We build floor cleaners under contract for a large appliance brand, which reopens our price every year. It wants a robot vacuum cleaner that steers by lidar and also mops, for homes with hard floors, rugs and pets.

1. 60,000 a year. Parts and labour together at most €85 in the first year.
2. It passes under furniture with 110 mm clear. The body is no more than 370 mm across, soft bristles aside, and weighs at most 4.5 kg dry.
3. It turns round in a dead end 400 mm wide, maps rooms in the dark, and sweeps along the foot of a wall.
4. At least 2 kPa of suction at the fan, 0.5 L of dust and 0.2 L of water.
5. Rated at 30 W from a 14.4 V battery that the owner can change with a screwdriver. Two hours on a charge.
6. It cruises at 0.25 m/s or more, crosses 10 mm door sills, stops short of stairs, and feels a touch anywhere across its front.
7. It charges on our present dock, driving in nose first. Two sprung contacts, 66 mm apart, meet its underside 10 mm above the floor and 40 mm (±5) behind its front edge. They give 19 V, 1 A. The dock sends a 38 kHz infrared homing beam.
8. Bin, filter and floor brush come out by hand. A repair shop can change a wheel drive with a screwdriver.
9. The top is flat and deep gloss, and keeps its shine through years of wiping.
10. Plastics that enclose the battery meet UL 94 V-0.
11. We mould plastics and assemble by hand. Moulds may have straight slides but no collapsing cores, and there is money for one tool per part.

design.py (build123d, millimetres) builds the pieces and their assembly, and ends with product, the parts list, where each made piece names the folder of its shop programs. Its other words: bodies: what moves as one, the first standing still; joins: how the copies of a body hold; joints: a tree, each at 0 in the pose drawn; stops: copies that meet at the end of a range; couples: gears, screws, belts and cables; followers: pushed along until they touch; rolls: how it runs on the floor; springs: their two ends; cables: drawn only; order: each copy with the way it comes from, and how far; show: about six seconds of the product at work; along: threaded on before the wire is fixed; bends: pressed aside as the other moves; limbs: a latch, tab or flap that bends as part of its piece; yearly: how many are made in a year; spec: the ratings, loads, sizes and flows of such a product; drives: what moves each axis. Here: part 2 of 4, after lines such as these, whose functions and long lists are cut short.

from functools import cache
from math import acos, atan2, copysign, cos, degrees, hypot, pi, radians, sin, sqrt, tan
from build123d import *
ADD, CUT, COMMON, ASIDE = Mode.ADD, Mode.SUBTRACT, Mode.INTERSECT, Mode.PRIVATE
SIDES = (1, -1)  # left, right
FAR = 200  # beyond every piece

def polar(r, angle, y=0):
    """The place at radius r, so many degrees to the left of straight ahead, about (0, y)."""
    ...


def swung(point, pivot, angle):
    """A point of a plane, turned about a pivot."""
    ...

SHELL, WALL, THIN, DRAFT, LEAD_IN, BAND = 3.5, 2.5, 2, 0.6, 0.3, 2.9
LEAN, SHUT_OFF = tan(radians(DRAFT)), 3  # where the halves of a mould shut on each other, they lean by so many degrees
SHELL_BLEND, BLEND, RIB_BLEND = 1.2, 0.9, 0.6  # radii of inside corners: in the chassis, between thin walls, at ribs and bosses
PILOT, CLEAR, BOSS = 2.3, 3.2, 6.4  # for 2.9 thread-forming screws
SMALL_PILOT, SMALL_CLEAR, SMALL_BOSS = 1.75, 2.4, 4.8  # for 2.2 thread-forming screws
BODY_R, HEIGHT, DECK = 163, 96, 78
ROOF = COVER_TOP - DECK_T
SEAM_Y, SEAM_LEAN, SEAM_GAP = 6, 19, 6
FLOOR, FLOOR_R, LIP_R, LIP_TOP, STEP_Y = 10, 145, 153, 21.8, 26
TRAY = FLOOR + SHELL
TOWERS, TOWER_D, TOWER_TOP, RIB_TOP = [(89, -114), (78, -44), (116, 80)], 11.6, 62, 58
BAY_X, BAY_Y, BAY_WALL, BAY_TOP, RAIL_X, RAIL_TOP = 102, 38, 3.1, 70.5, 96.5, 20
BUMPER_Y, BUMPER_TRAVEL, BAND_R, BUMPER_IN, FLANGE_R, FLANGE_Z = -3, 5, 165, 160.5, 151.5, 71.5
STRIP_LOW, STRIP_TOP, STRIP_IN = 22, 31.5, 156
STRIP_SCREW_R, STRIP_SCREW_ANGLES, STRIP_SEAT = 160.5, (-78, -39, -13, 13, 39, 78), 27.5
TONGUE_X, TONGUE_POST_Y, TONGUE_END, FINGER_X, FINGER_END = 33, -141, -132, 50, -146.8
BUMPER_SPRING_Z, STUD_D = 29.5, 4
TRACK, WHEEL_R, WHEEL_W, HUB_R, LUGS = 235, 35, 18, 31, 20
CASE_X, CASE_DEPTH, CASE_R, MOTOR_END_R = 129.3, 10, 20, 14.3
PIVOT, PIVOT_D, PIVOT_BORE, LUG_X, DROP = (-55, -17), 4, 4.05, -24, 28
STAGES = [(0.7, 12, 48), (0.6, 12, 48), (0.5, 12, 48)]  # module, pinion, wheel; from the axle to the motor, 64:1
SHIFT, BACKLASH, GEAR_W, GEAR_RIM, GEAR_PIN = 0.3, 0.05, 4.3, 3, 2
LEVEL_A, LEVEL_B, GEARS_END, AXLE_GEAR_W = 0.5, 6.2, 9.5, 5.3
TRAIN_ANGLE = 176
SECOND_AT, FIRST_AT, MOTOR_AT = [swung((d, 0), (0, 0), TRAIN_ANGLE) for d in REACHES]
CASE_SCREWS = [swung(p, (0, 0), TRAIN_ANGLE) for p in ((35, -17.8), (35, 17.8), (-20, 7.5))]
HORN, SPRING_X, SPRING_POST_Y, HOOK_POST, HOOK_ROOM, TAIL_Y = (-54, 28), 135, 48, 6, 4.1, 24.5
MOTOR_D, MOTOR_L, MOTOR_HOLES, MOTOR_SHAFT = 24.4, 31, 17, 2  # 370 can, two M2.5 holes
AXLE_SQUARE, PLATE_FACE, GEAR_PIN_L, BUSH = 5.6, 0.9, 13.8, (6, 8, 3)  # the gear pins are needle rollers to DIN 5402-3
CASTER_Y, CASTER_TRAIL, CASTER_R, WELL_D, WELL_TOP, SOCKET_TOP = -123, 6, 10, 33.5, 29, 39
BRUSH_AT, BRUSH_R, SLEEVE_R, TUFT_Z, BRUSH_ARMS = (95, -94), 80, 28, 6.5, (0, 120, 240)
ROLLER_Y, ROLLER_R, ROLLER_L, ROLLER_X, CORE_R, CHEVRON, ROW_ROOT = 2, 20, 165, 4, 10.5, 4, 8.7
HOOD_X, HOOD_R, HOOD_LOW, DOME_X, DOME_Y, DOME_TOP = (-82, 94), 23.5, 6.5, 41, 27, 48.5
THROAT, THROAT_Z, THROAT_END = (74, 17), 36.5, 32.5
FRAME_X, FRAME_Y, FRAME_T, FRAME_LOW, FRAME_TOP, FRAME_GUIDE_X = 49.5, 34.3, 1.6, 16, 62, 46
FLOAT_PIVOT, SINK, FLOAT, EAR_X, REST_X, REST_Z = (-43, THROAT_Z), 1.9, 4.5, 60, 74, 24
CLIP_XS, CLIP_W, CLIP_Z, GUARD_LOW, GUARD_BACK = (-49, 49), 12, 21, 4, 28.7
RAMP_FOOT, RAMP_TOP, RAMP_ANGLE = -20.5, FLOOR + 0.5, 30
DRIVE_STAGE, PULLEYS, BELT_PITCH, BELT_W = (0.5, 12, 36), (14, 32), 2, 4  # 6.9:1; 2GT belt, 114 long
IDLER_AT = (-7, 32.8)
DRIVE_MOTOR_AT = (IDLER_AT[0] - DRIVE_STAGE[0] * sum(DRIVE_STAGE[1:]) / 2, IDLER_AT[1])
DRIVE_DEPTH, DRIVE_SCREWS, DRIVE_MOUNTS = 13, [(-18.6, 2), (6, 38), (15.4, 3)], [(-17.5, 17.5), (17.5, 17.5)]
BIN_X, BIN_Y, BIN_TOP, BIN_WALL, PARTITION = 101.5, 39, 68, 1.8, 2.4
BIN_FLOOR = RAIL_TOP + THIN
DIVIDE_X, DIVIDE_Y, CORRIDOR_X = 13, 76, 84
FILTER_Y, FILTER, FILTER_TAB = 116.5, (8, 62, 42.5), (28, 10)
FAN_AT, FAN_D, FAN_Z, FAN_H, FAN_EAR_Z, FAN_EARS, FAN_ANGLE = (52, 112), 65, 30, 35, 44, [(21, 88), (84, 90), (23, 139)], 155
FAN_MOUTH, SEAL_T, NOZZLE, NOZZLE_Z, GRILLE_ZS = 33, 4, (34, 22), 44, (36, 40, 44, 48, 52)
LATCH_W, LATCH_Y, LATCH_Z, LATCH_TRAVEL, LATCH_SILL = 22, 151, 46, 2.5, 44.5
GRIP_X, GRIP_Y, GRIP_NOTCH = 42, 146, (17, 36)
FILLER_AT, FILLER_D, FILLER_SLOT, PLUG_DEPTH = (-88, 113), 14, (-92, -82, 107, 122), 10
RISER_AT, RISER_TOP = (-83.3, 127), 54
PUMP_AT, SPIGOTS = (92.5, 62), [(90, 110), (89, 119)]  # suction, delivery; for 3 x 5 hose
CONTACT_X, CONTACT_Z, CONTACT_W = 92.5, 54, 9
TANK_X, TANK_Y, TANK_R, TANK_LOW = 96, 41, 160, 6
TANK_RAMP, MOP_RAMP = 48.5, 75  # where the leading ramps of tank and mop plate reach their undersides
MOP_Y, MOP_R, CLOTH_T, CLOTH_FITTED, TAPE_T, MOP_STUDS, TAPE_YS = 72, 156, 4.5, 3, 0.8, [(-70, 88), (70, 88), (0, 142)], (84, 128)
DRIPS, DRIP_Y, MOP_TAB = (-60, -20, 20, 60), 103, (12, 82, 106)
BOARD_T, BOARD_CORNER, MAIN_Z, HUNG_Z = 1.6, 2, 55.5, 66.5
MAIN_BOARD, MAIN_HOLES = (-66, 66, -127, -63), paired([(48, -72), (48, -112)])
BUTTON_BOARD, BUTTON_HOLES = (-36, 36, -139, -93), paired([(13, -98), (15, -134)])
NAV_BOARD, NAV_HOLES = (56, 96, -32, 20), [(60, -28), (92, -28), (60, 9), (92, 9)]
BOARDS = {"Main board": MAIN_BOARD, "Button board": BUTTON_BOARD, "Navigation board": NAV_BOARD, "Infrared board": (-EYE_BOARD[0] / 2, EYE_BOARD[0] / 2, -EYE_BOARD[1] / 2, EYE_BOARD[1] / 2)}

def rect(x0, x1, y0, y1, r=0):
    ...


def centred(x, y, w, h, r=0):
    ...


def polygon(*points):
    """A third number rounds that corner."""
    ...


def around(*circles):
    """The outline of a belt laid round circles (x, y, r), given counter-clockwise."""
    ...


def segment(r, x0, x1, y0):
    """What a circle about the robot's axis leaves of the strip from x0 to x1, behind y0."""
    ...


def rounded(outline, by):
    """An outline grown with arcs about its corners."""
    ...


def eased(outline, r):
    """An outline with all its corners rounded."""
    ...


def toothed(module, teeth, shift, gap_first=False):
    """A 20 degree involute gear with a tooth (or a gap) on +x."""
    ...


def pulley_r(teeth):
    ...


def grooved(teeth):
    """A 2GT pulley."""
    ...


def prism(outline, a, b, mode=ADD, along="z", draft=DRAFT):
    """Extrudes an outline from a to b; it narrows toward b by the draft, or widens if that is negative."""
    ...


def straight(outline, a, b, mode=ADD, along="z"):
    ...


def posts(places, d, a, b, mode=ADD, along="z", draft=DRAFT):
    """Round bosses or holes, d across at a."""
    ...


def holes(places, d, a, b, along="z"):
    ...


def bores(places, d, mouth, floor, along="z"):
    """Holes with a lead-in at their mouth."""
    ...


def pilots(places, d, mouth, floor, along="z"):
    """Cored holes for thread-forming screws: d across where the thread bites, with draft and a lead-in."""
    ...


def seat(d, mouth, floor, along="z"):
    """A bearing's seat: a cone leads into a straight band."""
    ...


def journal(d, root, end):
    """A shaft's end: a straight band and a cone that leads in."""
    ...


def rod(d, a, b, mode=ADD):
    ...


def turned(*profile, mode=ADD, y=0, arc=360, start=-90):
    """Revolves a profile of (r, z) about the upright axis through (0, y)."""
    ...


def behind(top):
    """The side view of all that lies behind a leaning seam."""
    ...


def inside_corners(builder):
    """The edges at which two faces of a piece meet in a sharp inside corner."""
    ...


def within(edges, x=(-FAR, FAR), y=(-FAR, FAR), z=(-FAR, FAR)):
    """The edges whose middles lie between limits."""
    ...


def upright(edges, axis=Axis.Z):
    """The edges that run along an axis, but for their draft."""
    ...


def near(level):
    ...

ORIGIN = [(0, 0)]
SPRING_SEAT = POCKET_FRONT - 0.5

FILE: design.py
def make_bumper_strip():
    """Lower edge of the bumper, with its guide tongues, spring studs and switch fingers. A finger stands 0.3 mm off its plunger.
    Struck at a flank, the bumper turns by 1 degree about the far post, and the near finger moves 1.4 mm: 0.6 past the switch's changeover."""
    top, screws = STRIP_LOW + WALL, [polar(STRIP_SCREW_R, a, BUMPER_Y) for a in STRIP_SCREW_ANGLES]
    with BuildPart() as strip:
        turned((STRIP_IN, STRIP_LOW), (BAND_R - 2.3, STRIP_LOW), (BAND_R - 1.4, STRIP_LOW + 0.9), (BAND_R - 0.1, STRIP_TOP - 0.4), (BAND_R - 0.5, STRIP_TOP), (BAND_R - WALL, STRIP_TOP), (BAND_R - 3.6, top), (STRIP_IN, top), y=BUMPER_Y)
        straight(behind(SEAM_Y - SEAM_GAP), -FAR, FAR, CUT, "x")
        posts(screws, 6.6, top - 0.5, STRIP_TOP)
        for x, finger in [(side * TONGUE_X, side * FINGER_X) for side in SIDES]:
            straight(rect(x - 6.5, x + 6.5, -157.5, TONGUE_END), STRIP_LOW, top)
            straight(around((x, TONGUE_POST_Y - BUMPER_TRAVEL + 0.1, 3.1), (x, TONGUE_POST_Y - 0.1, 3.1)), STRIP_LOW, top, CUT)
            prism(rect(x - 4, x + 4, TONGUE_END - WALL, TONGUE_END), top, BUMPER_SPRING_Z + 4)
            prism(rect(x - 1, x + 1, TONGUE_END - 1, TONGUE_END + 5), BUMPER_SPRING_Z - STUD_D / 2, BUMPER_SPRING_Z + STUD_D / 2)
            straight(rect(finger - 4, finger + 4, -152.5, FINGER_END), STRIP_LOW, top)
            prism(rect(finger - 4, finger + 4, FINGER_END - WALL, FINGER_END), top, STRIP_TOP)
            prism(rect(finger - 0.9, finger + 0.9, -153, FINGER_END - 1), top, 30)
        posts(screws, 4.6, STRIP_LOW, STRIP_SEAT, CUT)
        holes(screws, SMALL_CLEAR, STRIP_LOW, STRIP_TOP)
    return strip.part


# Wheel modules, all


def case_outline(inset=0):
    return around((0, 0, CASE_R - inset), (*MOTOR_AT, MOTOR_END_R - inset))


def motor_holes(at, angle):
    return [swung((at[0], at[1] + side * MOTOR_HOLES / 2), at, angle) for side in SIDES]


def arm_plates():
    """The tail, which lands on the chassis when the wheel has dropped, and the spring's horn."""
    tail = [swung(point, PIVOT, DROP) for point in ((12, TRAY - WHEEL_R), (TAIL_Y + 5, TRAY - WHEEL_R), (TAIL_Y + 5, TRAY + 4 - WHEEL_R), (9, TRAY + 12 - WHEEL_R))]
    return polygon(*tail), around((HORN[0], 12, 7), (*HORN, 4.5))


def make_left_gear_case():
    """Gear tub and swing arm in one: motor sleeve, pivot lug, bearing boss, spring horn and stop tail."""
    with BuildPart() as case:
        prism(case_outline(), CASE_DEPTH, -THIN, along="x", draft=0.7)
        posts(CASE_SCREWS, SMALL_BOSS + 0.4, CASE_DEPTH, -THIN, along="x")
        fillet(inside_corners(case), BLEND)
        for plate in arm_plates():
            straight(plate, -THIN, PLATE_FACE, along="x")
        posts([HORN], HOOK_POST, PLATE_FACE, SPRING_X - CASE_X + HOOK_ROOM, along="x")
        for s in SIDES:
            prism(rect(HORN[0] + s * 1, HORN[0] + s * 2.6, 14, HORN[1] - 1), 0, 4.5, along="x")
        posts([MOTOR_AT], MOTOR_D + 3.7, -THIN, -15, along="x", draft=0.9)
        posts([PIVOT], 8, 0, LUG_X, along="x")
        for s in SIDES:  # webs from the lug to the sleeve
            prism(centred(PIVOT[0] + s * 2.5, PIVOT[1] + 4.7, 2.2, 7.4), -0.5, -14.5, along="x")
        posts(ORIGIN, 20, -THIN, -7, along="x")
        posts([FIRST_AT, SECOND_AT], 4.6, -THIN, -4.5, along="x")
        prism(case_outline(1.8), CASE_DEPTH, 0, CUT, "x")
        fillet(within(inside_corners(case), x=near(0)), BLEND)
        fillet(within(inside_corners(case), x=near(-THIN), y=(-30, FAR)), BLEND)
        posts([FIRST_AT, SECOND_AT], 4.4, 0, LEVEL_A - 0.15, along="x", draft=0)
        with BuildPart(mode=CUT) as sleeve:
            posts([MOTOR_AT], MOTOR_D + 0.2, -THIN, -17, along="x", draft=-DRAFT)
            fillet(within(sleeve.edges(), x=near(-THIN)), RIB_BLEND)
        holes([MOTOR_AT], 6.5, -THIN, 0, "x")
        holes(motor_holes(MOTOR_AT, TRAIN_ANGLE), 2.7, -THIN, 0, "x")
        seat(15.91, 0, -5, "x")  # 688 bearing
        posts(ORIGIN, 13.6, -5, -7, CUT, "x", 2)
        bores([FIRST_AT, SECOND_AT], GEAR_PIN + 0.02, LEVEL_A - 0.15, -3, "x")
        bores([PIVOT], PIVOT_BORE, LUG_X, 0, "x")
        pilots([HORN], PILOT, SPRING_X - CASE_X + HOOK_ROOM, 0, "x")
        pilots(CASE_SCREWS, SMALL_PILOT, CASE_DEPTH, -0.5, "x")
    return case.part


def make_right_gear_case():
    return mirror(make_left_gear_case(), Plane.YZ)


def make_left_gear_lid():
    with BuildPart() as lid:
        straight(case_outline(), 0, THIN, along="x")
        posts(CASE_SCREWS, SMALL_BOSS + 0.4, 0, THIN, along="x", draft=0)
        straight(case_outline(1.95), 0, -0.3, along="x")
        posts(ORIGIN, BUSH[1] + 4, THIN, BUSH[2] + 0.9, along="x")
        holes(CASE_SCREWS, SMALL_CLEAR, -1, THIN, "x")
        bores([FIRST_AT, SECOND_AT], GEAR_PIN + 0.02, -0.3, 1.05, "x")
        bores(ORIGIN, BUSH[1] - 0.07, -0.3, BUSH[2] - 0.3, "x")
    return lid.part


def make_right_gear_lid():
    return mirror(make_left_gear_lid(), Plane.YZ)


def web_face(a, b, open_to):
    """The floor of a gear's recess."""
    return (a + b) / 2 + (0.2 if open_to == a else -0.2)


def wheel_of(stage, a, b, hub, open_to):
    """The large gear of a stage, cored out from one face between hub and rim."""
    module, _, teeth = stage
    rim, web = module * teeth / 2 - GEAR_RIM, web_face(a, b, open_to)
    taper = abs(web - open_to) * LEAN
    straight(toothed(module, teeth, -SHIFT), a, b)
    turned((hub / 2, open_to), (hub / 2 + taper, web, RIB_BLEND), (rim - taper, web, RIB_BLEND), (rim, open_to), mode=CUT)


def pinion_of(stage, a, b):
    straight(toothed(stage[0], stage[1], SHIFT, gap_first=True), a, b)


def make_motor_pinion():
    with BuildPart() as pinion:
        pinion_of(STAGES[2], 0, GEAR_W)
        bores(ORIGIN, MOTOR_SHAFT - 0.04, 0, GEAR_W)
    return pinion.part


def make_first_gear():
    with BuildPart() as gear:
        wheel_of(STAGES[2], LEVEL_A, LEVEL_A + GEAR_W, 8, LEVEL_A)
        pinion_of(STAGES[1], LEVEL_A + GEAR_W, GEARS_END)
        bores(ORIGIN, GEAR_PIN + 0.12, LEVEL_A, CASE_DEPTH)
    return gear.part


def make_second_gear():
    with BuildPart() as gear:
        wheel_of(STAGES[1], LEVEL_B, GEARS_END, 6, GEARS_END)
        pinion_of(STAGES[0], LEVEL_A, LEVEL_B)
        bores(ORIGIN, GEAR_PIN + 0.12, GEARS_END, 0)
    return gear.part


def make_axle_gear():
    """Last gear with the wheel's axle moulded on, in glass-filled nylon. At the driver's limit of 0.8 N m its teeth bear 37 MPa."""
    with BuildPart() as gear:
        wheel_of(STAGES[0], LEVEL_A, LEVEL_A + AXLE_GEAR_W, 8, LEVEL_A + AXLE_GEAR_W)
        rod(10, 0, LEVEL_A)
        journal(8.04, 0, -5)  # 688 bearing
        prism(centred(0, 0, AXLE_SQUARE, AXLE_SQUARE, 0.9), -5, -13)
        posts(ORIGIN, 8, LEVEL_A + AXLE_GEAR_W, GEARS_END)
        journal(BUSH[0] - 0.15, CASE_DEPTH - 0.5, CASE_DEPTH + THIN)
        pilots(ORIGIN, PILOT, -13, -2)
        posts(ORIGIN, 3.2, CASE_DEPTH + THIN, -2, CUT)
    return gear.part


WHEEL_OUT = TRACK / 2 + WHEEL_W / 2 - CASE_X  # the tyre's outer face, from the gear case's floor
WHEEL_IN = WHEEL_OUT - WHEEL_W


def wheel_drum(mode=ADD):
    posts(ORIGIN, 2 * HUB_R, WHEEL_OUT, WHEEL_IN, mode)


def make_wheel():
    """A drum, open toward the gear case."""
    with BuildPart() as wheel:
        wheel_drum()
        turned((0, WHEEL_OUT), (HUB_R - WALL, WHEEL_OUT), (HUB_R - WALL - 0.2, WHEEL_IN + WALL), (0, WHEEL_IN + WALL), mode=CUT)
        turned((0, -5), (5.2, -5), (5.35, WHEEL_IN + 1), (0, WHEEL_IN + 1))
        with PolarLocations(0, 6):
            prism(rect(4.5, HUB_R - 1.5, -0.8, 0.8), WHEEL_IN + 1, -9)
        fillet(upright(inside_corners(wheel)), BLEND)
        fillet(within(inside_corners(wheel), z=near(WHEEL_IN + WALL)), RIB_BLEND)
        prism(centred(0, 0, AXLE_SQUARE + 0.15, AXLE_SQUARE + 0.15), -5, -13.6, CUT)
        posts(ORIGIN, 6.6, WHEEL_IN, -15.5, CUT)
        rod(CLEAR, WHEEL_IN, 0, CUT)
    return wheel.part


def make_tyre():
    """Two staggered rows of lugs beside a centre rib."""
    middle, lug = (WHEEL_IN + WHEEL_OUT) / 2, 6.4
    with BuildPart() as tyre:
        for edge, start in ((WHEEL_IN, 0), (WHEEL_OUT, 180 / LUGS)):
            with PolarLocations(0, LUGS, start):
                straight(polygon((HUB_R, -lug / 2 - 0.4), (WHEEL_R + 1, -lug / 2 + 0.2), (WHEEL_R + 1, lug / 2 - 0.2), (HUB_R, lug / 2 + 0.4)), middle, edge)
        rod(2 * WHEEL_R - 3.4, WHEEL_IN, WHEEL_OUT)
        rod(2 * WHEEL_R + 1, middle - 1.2, middle + 1.2)
        rod(2 * WHEEL_R, WHEEL_IN, WHEEL_OUT, COMMON)
        wheel_drum(CUT)
    return tyre.part


def coil(outer, wire, length):
    with BuildPart() as spring:
        rod(outer, 0, length)
        rod(outer - 2 * wire, 0, length, CUT)
    return spring.part


# The wheel spring's loops bear on the far faces of their posts: inside them it is 56 long when free (one has a straight shank) and 108 when fitted.
HOOKS_FREE, HOOKS_FITTED = 56, SPRING_POST_Y - HORN[0] + HOOK_POST
HOOKS_LEFT_OUT = 2 * HOOK_POST  # both lengths leave out what lies round the posts
WHEEL_SPRING = dict(wire=0.75, outer=7.8, active_coils=38, free_length=HOOKS_FREE - HOOKS_LEFT_OUT, fitted_length=HOOKS_FITTED - HOOKS_LEFT_OUT, ends="hooks")
BUMPER_SPRING = dict(wire=0.45, outer=5.9, active_coils=10, free_length=32, fitted_length=SPRING_SEAT - TONGUE_END, ends="closed")
LATCH_SPRING = dict(wire=0.55, outer=6.2, active_coils=9, free_length=30, fitted_length=LATCH_Z - BIN_FLOOR, ends="closed")  # 3.4 N, 4.9 pressed


def make_wheel_spring():
    return coil(WHEEL_SPRING["outer"], WHEEL_SPRING["wire"], WHEEL_SPRING["fitted_length"])


def make_bumper_spring():
    return coil(BUMPER_SPRING["outer"], BUMPER_SPRING["wire"], BUMPER_SPRING["fitted_length"])


def make_latch_spring():
    return coil(LATCH_SPRING["outer"], LATCH_SPRING["wire"], LATCH_SPRING["fitted_length"])


# Caster

FORK_LOW, FORK_R, FORK_GAP, CASTER_BORE, STEM_D, STEM_GROOVE = 23.5, 16, 7.3, 2.95, 4, SOCKET_TOP + 0.15
SKID_R, SKID_LOW, SKID_TOP = 5, 3.5, FLOOR + 0.6
STEM_L, CLIP_GROOVE = STEM_GROOVE - FORK_LOW + 2.6, (3.2, STEM_GROOVE - FORK_LOW, STEM_GROOVE - FORK_LOW + 0.65)
STEM = [(0, -1.3), (3.2, -1.3), (3.5, -1), (3.5, 0), (STEM_D / 2, 0), (STEM_D / 2, STEM_L - 0.4), (STEM_D / 2 - 0.4, STEM_L), (0, STEM_L)]


def fork_opening():
    """Where the fork's skirt is left out behind, (y, z)."""
    return polygon((-3.3, 8), (FORK_R + 2, 8), (FORK_R + 1, FORK_LOW), (1, FORK_LOW))


def make_caster_fork():
    """Skirt, keel and cheeks end on a cone of 32 degrees, which leads a sill's edge from the chassis down to the roller."""
    with BuildPart() as fork:
        prism(rect(-1.1, 1.1, -FORK_R, -SKID_R), FORK_LOW + 0.1, 0)
        prism(rect(-FORK_GAP - 1, FORK_GAP + 1, -SKID_R - 1.8, 0.2 - SKID_R), FORK_LOW + 0.1, 0)
        for s in SIDES:
            prism(rect(s * FORK_GAP, s * (FORK_GAP + 3), -FORK_R, CASTER_TRAIL), FORK_LOW + 0.1, 0)
        rod(2 * FORK_R - 1, 0, WELL_TOP, COMMON)
        with BuildPart():
            turned((0, FORK_LOW), (FORK_R - 1.9, FORK_LOW), (FORK_R - 1.7, 8.5), (FORK_R + 0.2, 8.5), (FORK_R + 0.2, SKID_TOP), (FORK_R, FORK_LOW + WALL), (0, FORK_LOW + WALL))
            straight(fork_opening(), -FORK_R - 1, FORK_R + 1, CUT, "x")
        turned((0, 0), (FORK_R + 1, 0), (FORK_R + 1, SKID_TOP), (FORK_R + 0.2, SKID_TOP), (SKID_R, SKID_LOW), (0, SKID_LOW), mode=CUT)
        for s in SIDES:
            with BuildPart():
                straight(around((CASTER_TRAIL, CASTER_R, 4), (3, FORK_LOW + 4, 9)), s * FORK_GAP, s * (FORK_GAP + 3), along="x")
                prism(rect(s * FORK_GAP, s * (FORK_GAP + 3), -9, 15), FORK_LOW + 0.1, 0, COMMON)
        fillet(within(upright(inside_corners(fork)), z=(SKID_TOP, FORK_LOW)), BLEND)
        posts(ORIGIN, 8.5, FORK_LOW + WALL, WELL_TOP - 0.1)
        fillet(within(inside_corners(fork), y=(-FORK_R, 0.5), z=(FORK_LOW - 0.1, WELL_TOP)), RIB_BLEND)
        bores(ORIGIN, STEM_D - 0.04, FORK_LOW, WELL_TOP)
        holes([(CASTER_TRAIL, CASTER_R)], CASTER_BORE, -FORK_R, FORK_R, "x")
    return fork.part


def make_caster_roller():
    half = FORK_GAP - 0.1
    with BuildPart() as roller:
        with BuildSketch(Plane.XZ):
            with BuildLine():
                ThreePointArc((CASTER_R - 2, -half + 0.4), (CASTER_R, 0), (CASTER_R - 2, half - 0.4))
                Polyline((CASTER_R - 2, half - 0.4), (6.8, half - 0.4), (6.7, 1), (3.3, 1), (3.2, half), (1.58, half), (1.58, -half), (3.2, -half), (3.3, -1), (6.7, -1), (6.8, -half + 0.4), (CASTER_R - 2, -half + 0.4))
            make_face()
        revolve(axis=Axis.Z)
    return roller.part


def make_caster_stem():
    with BuildPart() as stem:
        turned(*STEM)
        with BuildPart(mode=CUT):  # DIN 6799 3.2
            rod(STEM_D + 1, *CLIP_GROOVE[1:])
            rod(CLIP_GROOVE[0], 0, SOCKET_TOP, CUT)
    return stem.part


# Side brushes

TUFT_D, TUFT_ROOT, SQUARE, SQUARE_END = 3, 15, 5, 7


def make_tuft():
    """A bundle of nylon bristles along -y; it fans out and sinks to the floor."""
    with BuildPart() as tuft:
        posts([(0, TUFT_Z)], TUFT_D, -TUFT_ROOT, -SLEEVE_R - 1, along="y", draft=0)
        for across, level in [(k, 0) for k in (-2, -1, 0, 1, 2)] + [(k, 1) for k in (-1.5, -0.5, 0.5, 1.5)]:
            root, tip = Vector(0.42 * across, -SLEEVE_R - 0.3, TUFT_Z - 0.35 + 0.8 * level), Vector(1.5 * across, -BRUSH_R, 0.5 + 1.3 * level)
            add(Solid.make_cylinder(0.5, (tip - root).length, Plane(root, z_dir=tip - root)))
    return tuft.part


def make_brush_hub():
    with BuildPart() as hub:
        turned((0, 3.5), (6, 3.5), (10, 4.7), (11, TUFT_Z), (10.9, 9.4), (8.1, 9.4), (8, TUFT_Z + 0.5), (4.8, TUFT_Z + 0.5), (4.7, 13), (0, 13))
        with PolarLocations(0, len(BRUSH_ARMS)):
            posts([(0, TUFT_Z)], TUFT_D + 2.2, -8.5, -SLEEVE_R, along="y", draft=0)
            holes([(0, TUFT_Z)], TUFT_D, -TUFT_ROOT, -SLEEVE_R, "y")
        straight(centred(0, 0, SQUARE + 0.1, SQUARE + 0.1), SQUARE_END, 13, CUT)
        rod(5.6, 3, 5.5, CUT)
        rod(2.8, 3, 13, CUT)
    return hub.part


# Roller module, all

HOOD_IN = (HOOD_X[0] + THIN, HOOD_X[1] - THIN)
ROLLER_END = (ROLLER_X - ROLLER_L / 2, ROLLER_X + ROLLER_L / 2)
CAP_W, CAP_END, PEG, IDLE_PIN_SEAT = 14, HOOD_X[1] + 2, 5, 6.3


def hood_section(r):
    return around((ROLLER_Y, 0, r + ROLLER_R * LEAN), (ROLLER_Y, ROLLER_R, r))


@cache
def hood_room():
    with BuildPart() as room:
        straight(hood_section(HOOD_R - THIN), HOOD_X[0], HOOD_X[1], along="x")
        prism(rect(*HOOD_IN, -50, 50), HOOD_LOW - 1, DOME_TOP, COMMON)
        prism(rect(-DOME_X + THIN, DOME_X - THIN, ROLLER_Y + 2, DOME_Y - THIN + 0.4, 3), HOOD_LOW - 1, DOME_TOP - THIN)
        for end in HOOD_IN:
            fillet(within(room.edges(), x=(end - 1, end + 1), z=(HOOD_LOW, FAR)), BLEND)
        fillet(within(room.edges(), z=near(DOME_TOP - THIN)), BLEND)
    return room.part


def ear_underside():
    front, (y, z) = ROLLER_Y - HOOD_R, FLOAT_PIVOT
    return (front - 0.8, HOOD_LOW), (front - 2, ROLLER_R + 1), (y, z - 2)


def ear_outline():
    front, (y, z) = ROLLER_Y - HOOD_R, FLOAT_PIVOT
    return polygon((front + 1, HOOD_LOW), *ear_underside(), (y, z + 2), (front + 11, z + 2), (front + 1, 24))


def rest_underside():
    """It lies flat on the chassis when the hood has sunk."""
    back = ROLLER_Y + HOOD_R
    return (back + 1.5, HOOD_LOW), *[swung((y, REST_Z), FLOAT_PIVOT, SINK) for y in (back + 3, back + 7.8)]


def rest_outline():
    back, (tip_y, tip_z) = ROLLER_Y + HOOD_R, rest_underside()[-1]
    return polygon((back - 1, HOOD_LOW), *rest_underside(), (tip_y - 0.1, tip_z + 3), (back - 5.5, 34), (back - 1, 24))


def throat_opening(mode=ADD):
    prism(centred(0, THROAT_Z, THROAT[0] - 6, THROAT[1], 2), THROAT_END, DOME_Y - 4, mode, "y")


def cap_notch(mode=ADD):
    prism(centred(HOOD_X[1] - 1, ROLLER_Y, 6, CAP_W - 0.1), ROLLER_R + CAP_W / 2 + 0.05, HOOD_LOW, mode, draft=-SHUT_OFF)


def make_roller_hood():
    """Floating chamber of the roller, with its throat, pivot ears and rests."""
    with BuildPart() as hood:
        straight(hood_section(HOOD_R), HOOD_X[0], HOOD_X[1] + 1, along="x")
        prism(rect(-FAR, HOOD_X[1], -50, 50), HOOD_LOW, DOME_TOP, COMMON)
        prism(rect(-DOME_X, DOME_X, ROLLER_Y, DOME_Y + 0.4, 5), HOOD_LOW, DOME_TOP)
        fillet(inside_corners(hood), BLEND)
        prism(centred(0, THROAT_Z, THROAT[0] - 2, THROAT[1] + 4, 4), DOME_Y - 1, THROAT_END, along="y")
        fillet(inside_corners(hood), RIB_BLEND)
        for s in SIDES:
            for outline, x in ((ear_outline(), s * EAR_X), (rest_outline(), s * REST_X)):
                with BuildPart():
                    straight(outline, x - 2, x + 2, along="x")
                    prism(rect(x - 1.4, x + 1.4, -50, 50), HOOD_LOW, DOME_TOP, COMMON)
        fillet([edge for edge in inside_corners(hood) if abs((edge @ 1 - edge @ 0).X) < 1], RIB_BLEND)
        for s in SIDES:
            posts([FLOAT_PIVOT], 4, s * (EAR_X - 2), s * (EAR_X + 9), along="x", draft=0)
        for x in CLIP_XS:
            prism(centred(x, ROLLER_Y, CLIP_W, 2 * HOOD_R + 2.8), HOOD_LOW, CLIP_Z)
        for y, z in DRIVE_MOUNTS:
            with BuildPart():
                straight(around((ROLLER_Y + y, ROLLER_R + 5, 2.7), (ROLLER_Y + y, ROLLER_R + z, 2.5)), HOOD_X[0], HOOD_X[0] + 11, along="x")
                prism(rect(-FAR, HOOD_X[0] + 10, -50, 50), HOOD_LOW, DOME_TOP, COMMON)
        add(hood_room(), mode=CUT)
        throat_opening(CUT)
        cap_notch(CUT)
        holes([(ROLLER_Y, ROLLER_R)], 9, HOOD_X[0], HOOD_IN[0] + 1, "x")
        pilots([(ROLLER_Y + y, ROLLER_R + z) for y, z in DRIVE_MOUNTS], SMALL_PILOT, HOOD_X[0], HOOD_X[0] + 8.3, "x")
    return hood.part


def clip_face(side):
    return ROLLER_Y + side * (HOOD_R + 1.5)


def under_ramp(foot=RAMP_FOOT, low=GUARD_LOW):
    """The side view of all that lies under a leading ramp; the guard's, if no other is given."""
    tip = foot - (RAMP_TOP - low) / tan(radians(RAMP_ANGLE))
    return (foot, low), (tip, RAMP_TOP), (tip, low)


def make_roller_guard():
    """Frame under the roller: a ramp that leads over sills, four clips whose 45 degree backs let go at a pull of about 10 N each,
    two lugs that locate it in the hood, and a cradle and an end stop for the idle cap."""
    ends, step, tip = (HOOD_X[0], CAP_END + 2.4), ROLLER_Y - HOOD_R - 0.9, under_ramp()[1][0]
    with BuildPart() as guard:
        straight(rect(*ends, tip, GUARD_BACK, 3), GUARD_LOW, HOOD_LOW)
        chamfer(guard.edges().group_by(Axis.Z)[0], 1.2)
        straight(polygon((step, HOOD_LOW - 0.5), (step, HOOD_LOW), (step - 0.2, HOOD_LOW + 1), (tip, RAMP_TOP + 2.2), (tip, HOOD_LOW - 0.5)), *ends, along="x")
        straight(polygon(*under_ramp()), -FAR, FAR, CUT, "x")
        for x in CLIP_XS:
            straight(rect(x - CLIP_W / 2 - 0.2, x + CLIP_W / 2 + 0.2, clip_face(-1), step), HOOD_LOW, RAMP_TOP, CUT)
        straight(rect(HOOD_IN[0] + 2, ROLLER_END[1] - 2, ROLLER_Y - 16.5, ROLLER_Y + 18, 2), GUARD_LOW, HOOD_LOW, CUT)
        prism(rect(CAP_END + 0.2, CAP_END + 2.2, ROLLER_Y - 9, ROLLER_Y + 9), HOOD_LOW, ROLLER_R)
        for s in SIDES:
            prism(centred(HOOD_X[1] - 1.5, ROLLER_Y + s * 4.5, 8, 1.6), HOOD_LOW, ROLLER_R - CAP_W / 2 - 0.05)
            prism(centred(HOOD_IN[1] - 1.2, ROLLER_Y + s * 14, THIN, 6), HOOD_LOW, HOOD_LOW + 3)
            face = clip_face(s)
            for x in CLIP_XS:
                with BuildPart():
                    straight(polygon((face, HOOD_LOW), (face + s * 1.6, HOOD_LOW), (face + s * 1.3, CLIP_Z + 3.4), (face + s * 0.4, CLIP_Z + 3.4), (face - s * 0.9, CLIP_Z + 1), (face - s * 0.9, CLIP_Z + 0.7), (face - s * 0.15, CLIP_Z - 0.05)), x - CLIP_W / 2, x + CLIP_W / 2, along="x")
                    prism(centred(x, face, CLIP_W - 1, 10), HOOD_LOW, CLIP_Z + 4, COMMON, draft=SHUT_OFF)
                straight(rect(x - CLIP_W / 2 + 0.5, x + CLIP_W / 2 - 0.5, face - s * 3, face), GUARD_LOW, HOOD_LOW, CUT)
    return guard.part


LIP = (156, 6, 0.5)  # it trails on the floor once the brush has sunk in


def make_guard_lip():
    with BuildPart() as lip:
        straight(centred(0, 0, *LIP[:2], 0.5), 0, LIP[2])
    return lip.part


BOOT_T, BOOT_ROOT, BOOT_SLEEVE, BOOT_FLARE, BOOT_PRESS = 1.15, -6.5, 2.5, 45, 0.4


def round_throat(by):
    return centred(0, 0, THROAT[0] - 2.3 + 2 * by, THROAT[1] + 3.7 + 2 * by, 3.85 + by)


def boot_body(by, mode=ADD):
    straight(round_throat(by), BOOT_ROOT, BOOT_ROOT + BOOT_SLEEVE, mode)
    prism(round_throat(by), BOOT_ROOT + BOOT_SLEEVE, BOOT_PRESS, mode, draft=-BOOT_FLARE)


def make_throat_boot():
    """A sleeve on the throat and a soft, flared lip, which presses lightly on the frame; the suction draws it on further.
    The hood's pivot lies level with the throat, so the lip only wipes up and down the frame, and stays round its window."""
    with BuildPart() as boot:
        boot_body(BOOT_T)
        boot_body(0, CUT)
    return boot.part


def drive_outline(inset=0):
    return around((0, 0, 14.2 - inset), (*IDLER_AT, 12.3 - inset), (*DRIVE_MOTOR_AT, 13.6 - inset))


def drive_lug():
    return around((8, 15.5, 5), (*DRIVE_MOUNTS[1], 3))


def make_drive_case():
    with BuildPart() as case:
        prism(drive_outline(), -DRIVE_DEPTH, 0, along="x")
        posts(DRIVE_SCREWS, SMALL_BOSS + 0.4, -DRIVE_DEPTH, 0, along="x")
        straight(drive_lug(), -THIN, 0, along="x")
        prism(drive_outline(1.8), -DRIVE_DEPTH, -THIN, CUT, "x")
        posts(ORIGIN, 20, -THIN, -6, along="x")
        fillet(inside_corners(case), BLEND)
        posts([IDLER_AT], 4.4, -THIN, -THIN - 0.35, along="x", draft=0)
        seat(15.91, -6, -1, "x")  # 688 bearing
        holes(ORIGIN, 13.5, -6, 0, "x")
        bores([IDLER_AT], GEAR_PIN + 0.02, -THIN - 0.35, -1, "x")
        holes([DRIVE_MOTOR_AT], 6.5, -THIN, 0, "x")
        holes(motor_holes(DRIVE_MOTOR_AT, 0), 2.7, -THIN, 0, "x")
        holes(DRIVE_MOUNTS, SMALL_CLEAR, -THIN, 0, "x")
        pilots(DRIVE_SCREWS, SMALL_PILOT, -DRIVE_DEPTH, -1.5, "x")
    return case.part


def make_drive_cover():
    with BuildPart() as cover:
        straight(drive_outline(), -THIN, 0, along="x")
        posts(DRIVE_SCREWS, SMALL_BOSS + 0.4, -THIN, 0, along="x", draft=0)
        straight(drive_outline(1.95), 0, 0.3, along="x")
        posts(ORIGIN, BUSH[1] + 4, -THIN, -BUSH[2] - 0.9, along="x")
        posts([IDLER_AT], 5, -THIN, -3.2, along="x")
        holes(DRIVE_SCREWS, SMALL_CLEAR, -THIN, 1, "x")
        bores([IDLER_AT], GEAR_PIN + 0.02, 0.3, -2.05, "x")
        bores(ORIGIN, BUSH[1] - 0.07, 0.3, 0.3 - BUSH[2], "x")
    return cover.part


BELT_Z, IDLER_Z = 7.2, THIN + LEVEL_A


def make_idler_gear():
    """Gear and small pulley in one."""
    with BuildPart() as idler:
        wheel_of(DRIVE_STAGE, IDLER_Z, IDLER_Z + GEAR_W, 8, IDLER_Z)
        straight(grooved(PULLEYS[0]), IDLER_Z + GEAR_W, DRIVE_DEPTH - 0.5)
        bores(ORIGIN, GEAR_PIN + 0.12, IDLER_Z, DRIVE_DEPTH)
    return idler.part


def make_roller_pulley():
    """Flanged pulley with its journals and the square peg that turns the roller."""
    shoulder = HOOD_X[0] - ROLLER_END[0] + 0.3
    with BuildPart() as pulley:
        straight(grooved(PULLEYS[1]), 6.6, 11.5)
        rod(2 * pulley_r(PULLEYS[1]) + 2.4, 11.5, DRIVE_DEPTH - 0.5)
        posts(ORIGIN, 15, DRIVE_DEPTH, 8.6, CUT)
        rod(10, 6, 7)
        journal(8.04, 6, 1)  # 688 bearing
        posts(ORIGIN, 7.4, 1, shoulder)
        prism(centred(0, 0, AXLE_SQUARE, AXLE_SQUARE, 0.9), shoulder, shoulder - 0.3 - PEG)
        posts(ORIGIN, 6.6, 8, DRIVE_DEPTH - 0.5)
        journal(BUSH[0] - 0.15, DRIVE_DEPTH - 0.5, DRIVE_DEPTH + THIN)
        for end in (-10, DRIVE_DEPTH + THIN):
            posts(ORIGIN, 2.8, end, 3, CUT)
    return pulley.part


def make_belt():
    with BuildPart() as belt:
        for back, mode in ((0.7, ADD), (0, CUT)):
            straight(around((0, 0, pulley_r(PULLEYS[1]) + back), (*IDLER_AT, pulley_r(PULLEYS[0]) + back)), -BELT_Z - 0.1, -BELT_Z - 0.1 - BELT_W, mode, "x")
    return belt.part


CORE_HALF, CORE_BORE, ROW_HALF, ROW_W = ROLLER_L / 2 - THIN, 14.6, 78, 2.4

def chevron(width, half=ROW_HALF):
    """A row of the roller seen from outside: a flat V along x. Its ends lead, so that it sweeps toward the throat in the middle."""
    ends = CHEVRON * (1 - 2 * half / ROW_HALF)
    spine = [(-half, ends), (0, CHEVRON), (half, ends)]
    return polygon(*[(x, y - width / 2) for x, y in spine], *[(x, y + width / 2) for x, y in reversed(spine)])


def make_roller_core():
    with BuildPart() as core:
        posts(ORIGIN, 2 * CORE_R, -CORE_HALF, CORE_HALF, along="x", draft=0)
        for s in SIDES:
            posts(ORIGIN, CORE_BORE, s * CORE_HALF, s * 1.2, CUT, "x")
        with Locations(*[Rot(90 * k, 0, 0) for k in range(4)]):
            prism(chevron(ROW_W + 0.1, ROW_HALF + 0.2), ROW_ROOT, CORE_R + 0.1, CUT, draft=-8)
    return core.part


def make_roller_blade():
    with BuildPart() as blade:
        straight(chevron(ROW_W), ROW_ROOT, CORE_R + 1.5)
        straight(chevron(1.4), CORE_R + 1.5, ROLLER_R)
        posts(ORIGIN, 2 * ROLLER_R, -FAR, FAR, COMMON, "x", 0)
    return blade.part


def make_bristle_row():
    with BuildPart() as row:
        straight(chevron(ROW_W), ROW_ROOT, CORE_R + 0.5)
        posts([(x, CHEVRON * (1 - 2 * abs(x) / ROW_HALF)) for x in range(-76, 77, 4)], 2, CORE_R + 0.5, ROLLER_R, draft=-4)
        posts(ORIGIN, 2 * ROLLER_R, -FAR, FAR, COMMON, "x", 0)
    return row.part


def roller_plug():
    rod(26, 0, THIN)
    posts(ORIGIN, CORE_BORE - 0.06, THIN, THIN + 8)


def make_drive_plug():
    with BuildPart() as plug:
        roller_plug()
        prism(centred(0, 0, AXLE_SQUARE + 0.4, AXLE_SQUARE + 0.4), 0, PEG + 1, CUT)
        posts(ORIGIN, 10, THIN + 8, PEG + 2.5, CUT)
    return plug.part


def make_idle_plug():
    with BuildPart() as plug:
        roller_plug()
        with BuildPart(mode=CUT):
            posts(ORIGIN, 11, THIN + 8, THIN)
            posts(ORIGIN, 7, THIN, THIN + 8, CUT)
        rod(5, 0, -0.7)
        bores(ORIGIN, 2.97, -0.7, IDLE_PIN_SEAT)
    return plug.part


def make_idle_cap():
    length = CAP_END - ROLLER_END[1] - 0.7
    with BuildPart() as cap:
        prism(centred(0, 0, CAP_W + 0.1, CAP_W + 0.1, 3), 0, length)
        seat(9.94, 0, 4)  # 623 bearing
        posts(ORIGIN, 8, 4, length - 1.5, CUT)
    return cap.part


FELT = (7.6, 22, 1.5)


def make_felt_washer():
    with BuildPart() as washer:
        rod(FELT[1], 0, FELT[2])
        rod(FELT[0], 0, FELT[2], CUT)
    return washer.part


# Bin, tank and mop, all

BIN_IN = (BODY_R - BIN_WALL, BIN_X - BIN_WALL, BIN_Y + BIN_WALL)
LATCH_X, HALF_PARTITION = LATCH_W / 2 + 0.3, PARTITION / 2
FOAM, FOAM_FITTED = 3, 2.25
FILTER_GAP = 2.15  # between the filter and the partition, which squeezes its seal by 28%
FILTER_X = DIVIDE_X - HALF_PARTITION - (BIN_TOP - BIN_FLOOR) * LEAN - FILTER_GAP - FILTER[0] / 2  # at the floor
FAN_SEAT, FAN_POST = FAN_EAR_Z - THIN, FAN_EAR_Z + 2 * THIN
INLET, INLET_Z = (THROAT[0] - 6, THROAT[1] + 1), THROAT_Z + 0.5


def fan_side(by):
    """All that lies on the fan's side of the partition's middle, moved by so much toward the dirt."""
    return polygon((CORRIDOR_X - by, 0), (FAR, 0), (FAR, FAR), (DIVIDE_X - by, FAR), (DIVIDE_X - by, DIVIDE_Y - by), (CORRIDOR_X - by, DIVIDE_Y - by))


def latch_corner(by):
    return rect(-LATCH_X - HALF_PARTITION - by, DIVIDE_X + 1, LATCH_Y - 0.3 - HALF_PARTITION - by, FAR)


def grip_corner(by):
    return rect(DIVIDE_X - by, GRIP_X + by, GRIP_Y - by, FAR)


def filler_corner(by):
    return rect(-FAR, FILLER_AT[0] + FILLER_D / 2 + 2 + by, FILLER_AT[1] - FILLER_D / 2 - 2 - by, FAR)


def dirt_outline(inset, between):
    """The dirt chamber, so far inside the bin's outside and from the middle of its partitions."""
    with BuildSketch(mode=ASIDE) as sketch:
        add(segment(BODY_R - inset, -BIN_X + inset, BIN_X - inset, BIN_Y + inset))
        for other in (fan_side(0), latch_corner(0), filler_corner(0)):
            add(rounded(other, between), mode=CUT)
    return sketch.sketch


def fan_outline(inset, between):
    with BuildSketch(mode=ASIDE) as sketch:
        add(segment(BODY_R - inset, -BIN_X + inset, BIN_X - inset, BIN_Y + inset))
        add(fan_side(-between), mode=COMMON)
        add(grip_corner(between), mode=CUT)
        add(Location(FAN_AT, FAN_ANGLE) * rect(-30, 30, -FAN_MOUTH - 0.75 * SEAL_T, -60), mode=CUT)  # flat for the blower's seal
    return sketch.sketch


def grille_slots(mode=ADD):
    x = polar(BODY_R, FAN_ANGLE)[0]
    for z in GRILLE_ZS:
        prism(centred(x, z, 25, 3, 1), BODY_R, 137, mode, "y")


def inlet_opening(mode=ADD):
    prism(centred(0, INLET_Z, *INLET, 2), BIN_Y - 1, BIN_Y + 4, mode, "y")


def bin_notches(mode=ADD):
    """For the thumb on the latch, for the finger that hooks behind the wall beside it, and for the contact block."""
    prism(rect(*GRIP_NOTCH, LATCH_Y, FAR), LATCH_SILL, BIN_TOP, mode, draft=-SHUT_OFF)
    prism(centred(0, BODY_R, LATCH_W - 6, 10), LATCH_SILL, BIN_TOP, mode, draft=-SHUT_OFF)
    prism(centred(CONTACT_X, BIN_Y + 1, CONTACT_W + 0.1, 6), CONTACT_Z, BIN_TOP, mode, draft=-SHUT_OFF)


def riser_bore(mode=ADD):
    posts([RISER_AT], 4.2, RAIL_TOP, RISER_TOP, mode)


def make_bin():
    """Dirt chamber, filter slot, fan chamber, latch channel, finger hollow and filler; its floor closes the tank.
    It holds the blower, so it is tipped out and wiped, not rinsed."""
    slot_back = FILTER_X - FILTER[0] / 2
    with BuildPart() as body:
        prism(segment(BODY_R, -BIN_X, BIN_X, BIN_Y), BIN_TOP, RAIL_TOP)
        prism(dirt_outline(BIN_WALL, HALF_PARTITION), BIN_TOP, BIN_FLOOR, CUT)
        prism(fan_outline(BIN_WALL, HALF_PARTITION), BIN_TOP, BIN_FLOOR, CUT)
        for corner in (filler_corner, grip_corner):
            with BuildPart(mode=CUT):
                prism(segment(BIN_IN[0], -BIN_IN[1], BIN_IN[1], 0), BIN_TOP, BIN_FLOOR)
                prism(corner(-HALF_PARTITION), BIN_TOP, BIN_FLOOR, COMMON)
        fillet(inside_corners(body), BLEND)
        prism(segment(BIN_IN[0], -LATCH_X - 0.3, LATCH_X + 0.3, LATCH_Y - 0.5), BIN_TOP, BIN_FLOOR, CUT)
        for s in SIDES:
            prism(rect(s * 7, s * 8.8, LATCH_Y - 1, LATCH_Y + 5), BIN_FLOOR, LATCH_Z - LATCH_TRAVEL)
        fillet(within(inside_corners(body), z=(0, LATCH_Z - LATCH_TRAVEL - 1)) + upright(inside_corners(body)), RIB_BLEND)
        prism(centred(0, LATCH_Y + 4.5, 4.6, 2), BIN_FLOOR, BIN_FLOOR + 8)
        # Water runs into the tank through a slot, while its air leaves by a riser that ends under the plug
        straight(rect(*FILLER_SLOT, 2), RAIL_TOP, BIN_FLOOR, CUT)
        posts([RISER_AT], 7, BIN_FLOOR, RISER_TOP)
        riser_bore(CUT)
        # Filter slot with its lead-in, the rib that keeps an upturned filter out, and the window
        for s in SIDES:
            edge = FILTER_Y + s * (FILTER[1] / 2 + 0.2)
            with BuildPart():
                prism(rect(slot_back - 2.6, slot_back - 0.05, edge - s * 2.5, edge + s * 1.5), BIN_FLOOR, BIN_TOP - 5)
                straight(polygon((slot_back, BIN_TOP - 9), (slot_back, BIN_TOP - 5), (slot_back - 1.3, BIN_TOP - 5)), 0, FAR, CUT, "y")
        prism(centred(slot_back - 6, FILTER_Y, 5, 1.6), BIN_FLOOR, BIN_FLOOR + 6)
        prism(rect(slot_back - 2.6, DIVIDE_X, FILTER_Y - FILTER[1] / 2 - 0.2, FILTER_Y - FILTER[1] / 2 - 2.4), BIN_FLOOR, BIN_TOP - 5)
        prism(centred(DIVIDE_X, FILTER_Y, 6, FILTER[1] - 8), BIN_FLOOR + 3, BIN_TOP, CUT, draft=-DRAFT)
        # Seats of blower and pump
        posts(FAN_EARS, 4.2, FAN_POST - 0.3, BIN_FLOOR, draft=-DRAFT)
        with Locations(*FAN_EARS):
            for size in ((9, 1.4), (1.4, 9)):
                prism(centred(0, 0, *size), BIN_FLOOR, FAN_SEAT + 0.3)
        pilots(FAN_EARS, SMALL_PILOT, FAN_POST - 0.3, FAN_POST - 10)
        posts([(PUMP_AT[0], PUMP_AT[1] + 24)], SMALL_BOSS, BIN_FLOOR, BIN_FLOOR + 9)
        pilots([(PUMP_AT[0], PUMP_AT[1] + 24)], SMALL_PILOT, BIN_FLOOR + 9, BIN_FLOOR)
        # Hose spigots, dip tube and the rib that locates the tank
        posts(SPIGOTS, 4, BIN_FLOOR, BIN_FLOOR + 4.5)
        posts(SPIGOTS, 4.3, BIN_FLOOR + 4.5, BIN_FLOOR + 7, draft=8)  # barbs
        posts(SPIGOTS[:1], 4.2, RAIL_TOP, TANK_LOW + THIN + 1)
        posts(SPIGOTS, 2, BIN_FLOOR + 7, TANK_LOW, CUT)
        with BuildPart():
            straight(eased(tank_outline(THIN + 0.15), BLEND + 1), RAIL_TOP, RAIL_TOP - 1.5)
            straight(eased(tank_outline(THIN + 1.45), RIB_BLEND), RAIL_TOP, RAIL_TOP - 1.5, CUT)
        inlet_opening(CUT)
        bin_notches(CUT)
        grille_slots(CUT)
    return body.part


def within_walls(by):
    return dirt_outline(BIN_WALL + by, HALF_PARTITION + by)


def make_bin_lid():
    """Plate with a finger tab, a rim for its seal and a rib that keeps the filter down."""
    with BuildPart() as lid:
        straight(dirt_outline(0, 0.1), 0, THIN)
        straight(centred(0, BIN_Y, 30, 8, 2), 0, THIN)
        with BuildPart():
            straight(within_walls(FOAM_FITTED), 0, -FOAM)
            straight(within_walls(FOAM_FITTED + 1.4), 0, -FOAM, CUT)
        prism(centred(FILTER_X - 1, FILTER_Y, 1.4, FILTER[1] - 12), 0, BIN_FLOOR + FILTER[2] + 0.2 - BIN_TOP)
    return lid.part


def lid_seal_outline():
    return rounded(within_walls(BLEND), BLEND + FOAM - FOAM_FITTED)


def make_lid_seal():
    """Foam band round the lid's rim, squeezed by a quarter against the walls; its grip holds the lid."""
    with BuildPart() as seal:
        straight(lid_seal_outline(), 0, FOAM)
        straight(within_walls(FOAM_FITTED), 0, FOAM, CUT)
    return seal.part


def make_fan_cover():
    """Closes the fan chamber and the latch channel, on a bead of sealant all round; its three posts clamp the blower's mounts."""
    with BuildPart() as cover:
        with BuildSketch(Plane.XY.offset(BIN_TOP)):
            add(fan_side(-0.1))
            add(latch_corner(-0.1))
            add(segment(BODY_R, -BIN_X, BIN_X, BIN_Y), mode=COMMON)
        extrude(amount=THIN)
        posts(FAN_EARS, 8.4, BIN_TOP, FAN_POST - 0.3)
        prism(centred(DIVIDE_X, FILTER_Y, PARTITION, FILTER[1] - 7.3), BIN_TOP, BIN_FLOOR + FILTER[2] - 4)  # lintel of the filter's window
        posts(FAN_EARS, 5.4, BIN_TOP + THIN, FAN_POST + 1.5, CUT)
        holes(FAN_EARS, SMALL_CLEAR, FAN_POST - 1, BIN_TOP)
        straight(rect(-6.3, 6.3, LATCH_Y + 3.2, 160), BIN_TOP, BIN_TOP + THIN, CUT)
    return cover.part


def make_latch():
    """Thumb pocket with a hook that rises behind the cover's rim."""
    middle, back, top = LATCH_Y + 4.5, 160.1, BIN_TOP - LATCH_Z
    with BuildPart() as latch:
        for face in (LATCH_Y, back):
            prism(rect(-LATCH_W / 2, LATCH_W / 2, 0, top, 1), middle, face, along="y")
        prism(centred(0, top / 2, LATCH_W - 5, top - 4, 1), back, LATCH_Y + 1.8, CUT, "y")
        straight(polygon((LATCH_Y + 3.5, top - 1), (159.7, top - 1), (159.7, top + 4.2), (158.6, top + 4.2), (LATCH_Y + 3.5, top + 1.7)), -6, 6, along="x")
        straight(rect(-2.3, 2.3, -5, 0.5, 0.5), middle - 1, middle + 1, along="y")
    return latch.part


FILTER_WINDOW = (FILTER[1] - 9, FILTER[2] - 9, 2)
FILTER_SEAL = (FILTER[1] - 2 * BLEND, FILTER[2] - 2 * BLEND, 1)  # it ends short of the bin's round corners


def make_filter_frame():
    """Its face leans with the partition and its back with the ribs of its slot, so that the seal is squeezed evenly; it has a lead-in below.
    A finger lifts it by the ledge at its top; turned round, that ledge lands on the fan cover and the lid won't shut."""
    half, thick = FILTER[2] / 2, FILTER[0] + 2 * FILTER[2] * LEAN
    with BuildPart() as frame:
        prism(centred(0, 0, *FILTER[1:], 1), 0, thick)
        straight(polygon((-half, thick), (half - 3.5, FILTER[0] + 2 * 3.5 * LEAN), (half, FILTER[0] - 1.5), (half, thick + 1), (-half, thick + 1)), -FAR, FAR, CUT, "x")
        prism(centred(0, 0, FILTER[1] - 4, FILTER[2] - 4), thick, 1.2, CUT)
        straight(centred(0, 0, *FILTER_WINDOW), 0, 1.2, CUT)
        prism(centred(0, 1.05 - half, FILTER_TAB[0], 1.8), FILTER[0], thick + FILTER_TAB[1])
    return frame.part


def gasket(outside, window, thickness):
    with BuildPart() as seal:
        straight(centred(0, 0, *outside), 0, thickness)
        straight(centred(0, 0, *window), 0, thickness, CUT)
    return seal.part


def make_filter_seal():
    return gasket(FILTER_SEAL, FILTER_WINDOW, FOAM)


THROAT_SEAL, THROAT_SEAL_T = (INLET[0] + 12, INLET[1] + 12, 4), 6
FRAME_RIB, FRAME_FOOT, FRAME_FOOT_X = 2.6, (4, 4.4), 42.5  # height of the ribs; of the foot ahead and behind; its end ahead, short of the guard's clips


def make_throat_seal():
    """Soft foam. It pushes the bin back on to its latch, and stays squeezed there by a quarter or more."""
    return gasket(THROAT_SEAL, (*INLET, 2), THROAT_SEAL_T)


def make_throat_frame():
    """Stands in two slots of the bay's wall; the deck holds its legs down. Above the window a ramp follows the arc of the boot's upper edge.
    A foot and two ribs keep it flat under the seal, and a wedge on each edge takes up the draft of its slot."""
    edge, rib_x, half = THROAT_Z + 16, FRAME_GUIDE_X - 0.5, FRAME_T / 2
    y, z = swung((FRAME_Y, edge), FLOAT_PIVOT, FLOAT)
    with BuildPart() as frame:
        straight(polygon((edge, 0), (FRAME_TOP, 0), (z, FRAME_Y - y)), 6 - FRAME_X, FRAME_X - 6, along="x")
        straight(rect(-FRAME_X, FRAME_X, FRAME_LOW, ROOF - 0.1, 1), -FRAME_T, 0)
        straight(rect(6 - FRAME_X, FRAME_X - 6, FRAME_TOP, DECK, 3), -FRAME_T, 0, CUT)
        straight(centred(0, INLET_Z, *INLET, 2), -FRAME_T, 0, CUT)
        prism(centred(0, FRAME_LOW + half, 2 * FRAME_FOOT_X, FRAME_T), 0, FRAME_FOOT[0])
        for level, height in ((FRAME_LOW + half, FRAME_FOOT[1]), (INLET_Z + THROAT_SEAL[1] / 2 + 1 + half, FRAME_RIB), (FRAME_TOP - half, FRAME_RIB)):
            prism(centred(0, level, 2 * rib_x, FRAME_T), -FRAME_T, -FRAME_T - height)
        fillet(within(inside_corners(frame), x=near(0)), RIB_BLEND)
        for s in SIDES:
            straight(polygon((FRAME_LOW + 1, 0), (RIB_TOP, 0), (RIB_TOP, (RIB_TOP - FRAME_LOW - 1) * LEAN)), s * rib_x, s * FRAME_X, along="x")
    return frame.part


def make_filter_pleats():
    folds, half = 32, FILTER[1] / 2 - 2.1
    line = [(-half + 2 * half * k / folds, 1.2 + (FILTER[0] - 2.8) * (k % 2)) for k in range(folds + 1)]
    with BuildPart() as pleats:
        straight(polygon(*line, *[(x, z + 1.4) for x, z in reversed(line)]), -FILTER[2] / 2 + 2.1, FILTER[2] / 2 - 2.1, along="y")
    return pleats.part


FLAP, MOUNT_D, MOUNT_BORE = (INLET[0] + 6, INLET[1] + 9, 0.5), 10.6, 4.4
FLAP_ROOT, FLAP_OPEN = -8.5, 70
SEAL, OUTLET = (NOZZLE[0] + 6, NOZZLE[1] + 8, 3), (NOZZLE[0] - 4, NOZZLE[1] - 2, 1)


def make_inlet_flap():
    with BuildPart() as flap:
        straight(centred(0, 0, *FLAP[:2], 2), 0, FLAP[2])
    return flap.part


def make_blower_mount():
    with BuildPart() as mount:
        rod(MOUNT_D, 0, THIN)
        rod(MOUNT_BORE, 0, THIN, CUT)
    return mount.part


def make_blower_seal():
    return gasket(SEAL, OUTLET, SEAL_T)


def filler_outline(by):
    with BuildSketch(mode=ASIDE) as sketch:
        add(segment(BIN_IN[0] + by, -BIN_IN[1] - by, 0, 0))
        add(filler_corner(-HALF_PARTITION + by), mode=COMMON)
        fillet(sketch.vertices(), max(BLEND + by, 0.3))
    return sketch.sketch


def make_fill_plug():
    """A dish with a sealing band and an upright tab to pull it by."""
    floor = THIN - PLUG_DEPTH
    with BuildPart() as plug:
        straight(filler_outline(1), 0, THIN)
        straight(filler_outline(0.25), 0, -4)
        straight(filler_outline(-0.4), -4, -PLUG_DEPTH)
        straight(filler_outline(-1.9), floor, THIN, CUT)
        straight(centred(FILLER_AT[0] - 2, FILLER_AT[1] + 5, 11, THIN, 0.6), floor, THIN)
        holes([FILLER_AT], 1.3, -PLUG_DEPTH, floor)  # vent, behind a membrane that keeps the water in
    return plug.part


def tank_outline(inset):
    return segment(TANK_R - inset, -TANK_X + inset, TANK_X - inset, TANK_Y + inset)


def make_tank():
    """Tray with a ramp that leads over sills, two baffles, a standpipe for the delivery and sockets for the mop plate."""
    slope, inner, front = tan(radians(RAMP_ANGLE)), TANK_RAMP + THIN / sin(radians(RAMP_ANGLE)), TANK_Y + 1
    with BuildPart() as tank:
        prism(tank_outline(0), RAIL_TOP, TANK_LOW)
        fillet(tank.edges() - within(tank.edges(), z=near(RAIL_TOP)), BLEND + THIN)
        prism(tank_outline(THIN), RAIL_TOP, TANK_LOW + THIN, CUT)
        fillet(inside_corners(tank), BLEND)
        for s in SIDES:
            prism(rect(s * 32 - 0.8, s * 32 + 0.8, TANK_Y + 14, 136), TANK_LOW + THIN, RAIL_TOP)
        posts(SPIGOTS[1:], 5, TANK_LOW + THIN, RAIL_TOP)
        posts(MOP_STUDS, MOUNT_D + 4, TANK_LOW + THIN, TANK_LOW + 2 * THIN)
        posts(MOP_STUDS, 10, TANK_LOW + 2 * THIN, TANK_LOW + 6.5)
        fillet(inside_corners(tank), RIB_BLEND)
        # The ramp: its inner face first, then its outer
        straight(polygon((front, TANK_LOW + 1), (inner - 1 / slope, TANK_LOW + 1), (front, TANK_LOW + (inner - front) * slope)), 1.5 - TANK_X, TANK_X - 1.5, along="x")
        straight(polygon(*under_ramp(TANK_RAMP + 1 / slope, TANK_LOW - 1)), -FAR, FAR, CUT, "x")
        holes(MOP_STUDS, MOUNT_D + 0.2, TANK_LOW, TANK_LOW + THIN)
        posts(MOP_STUDS, 6.4, TANK_LOW + THIN, TANK_LOW + 4.5, CUT)
        posts(SPIGOTS[1:], 2, RAIL_TOP, TANK_LOW, CUT)
    return tank.part


def mop_outline(by):
    with BuildSketch(mode=ASIDE) as sketch:
        add(segment(MOP_R + by, -TANK_X - by, TANK_X + by, MOP_Y - by))
        fillet(sketch.vertices(), 6 + by)
    return sketch.sketch


def make_mop_plate():
    """Its three studs push into rubber washers, and a tab at each side peels it off.
    A groove on its top forks twice, so that the water has the same way to each of four drip holes."""
    low, feed = CLOTH_FITTED + TAPE_T, SPIGOTS[1]
    fork_y, forks = (feed[1] + DRIP_Y) / 2, [(a + b) / 2 for a, b in (DRIPS[:2], DRIPS[2:])]
    grooves = [(0, feed[0], feed[1], feed[1]), (0, 0, fork_y, feed[1]), (*forks, fork_y, fork_y), *[(x, x, DRIP_Y, fork_y) for x in forks], (*DRIPS[:2], DRIP_Y, DRIP_Y), (*DRIPS[2:], DRIP_Y, DRIP_Y)]
    with BuildPart() as plate:
        straight(mop_outline(0), low, TANK_LOW)
        straight(polygon(*under_ramp(MOP_RAMP, low)), -FAR, FAR, CUT, "x")
        straight(rect(-TANK_X - MOP_TAB[0], TANK_X + MOP_TAB[0], *MOP_TAB[1:], 8), low, TANK_LOW)
        posts(MOP_STUDS, MOUNT_BORE + 0.4, TANK_LOW, TANK_LOW + 2.8, draft=0)
        posts(MOP_STUDS, MOUNT_BORE + 0.4, TANK_LOW + 2.8, TANK_LOW + 4, draft=30)
        holes(MOP_STUDS, 2.2, low, TANK_LOW + 2.8)
        for x0, x1, y0, y1 in grooves:
            straight(rect(x0 - 1.3, x1 + 1.3, y0 - 1.3, y1 + 1.3, 1), TANK_LOW - 0.9, TANK_LOW, CUT)
        holes([(drip, DRIP_Y) for drip in DRIPS], 1.2, low, TANK_LOW)
    return plate.part


def make_mop_cloth():
    """Lifted, its pile hangs 1.5 mm below the wheels. The floor squeezes it so far against the plate, with the 3 N that the wheel springs leave over."""
    with BuildPart() as cloth:
        straight(mop_outline(3), 0, CLOTH_T)
    return cloth.part


def make_hook_tape():
    with BuildPart() as tape:
        straight(centred(0, 0, 130, 16), 0, TAPE_T)
    return tape.part


# Boards


def board(outline, screws, d):
    with BuildPart() as plate:
        straight(rect(*outline, BOARD_CORNER), 0, BOARD_T)
        if screws:
            holes(screws, d, 0, BOARD_T)
    return plate.part


def make_main_board():
    return board(MAIN_BOARD, MAIN_HOLES, CLEAR)


def make_button_board():
    return board(BUTTON_BOARD, BUTTON_HOLES, SMALL_CLEAR)


def make_navigation_board():
    return board(NAV_BOARD, NAV_HOLES, SMALL_CLEAR)


def make_infrared_board():
    return board(BOARDS["Infrared board"], [], 0)




def can_motor(encoder):
    """370 motor: its face lies on z = 0 and its can below."""
    with BuildPart() as motor:
        rod(MOTOR_D, -MOTOR_L, 0)
        fillet(motor.edges().sort_by(Axis.Z)[-1], 0.8)
        rod(6.35, 0, 1.6)
        if encoder:
            rod(MOTOR_D - 1, -MOTOR_L - 1.8, -MOTOR_L)
            straight(centred(0, -10, 12, 4), -MOTOR_L - 6.5, -MOTOR_L - 1.8)
        else:
            rod(6.35, -MOTOR_L - 1.5, -MOTOR_L)
            for s in SIDES:
                straight(centred(0, s * 9, 2, 0.5), -MOTOR_L - 3.5, -MOTOR_L)
        rod(MOTOR_SHAFT + 0.06, -MOTOR_L - 2, 2, CUT)
        rod(20, -MOTOR_L + 3, -5, CUT)
        holes([(0, s * MOTOR_HOLES / 2) for s in SIDES], 2.5, -4, 0)
    return motor.part
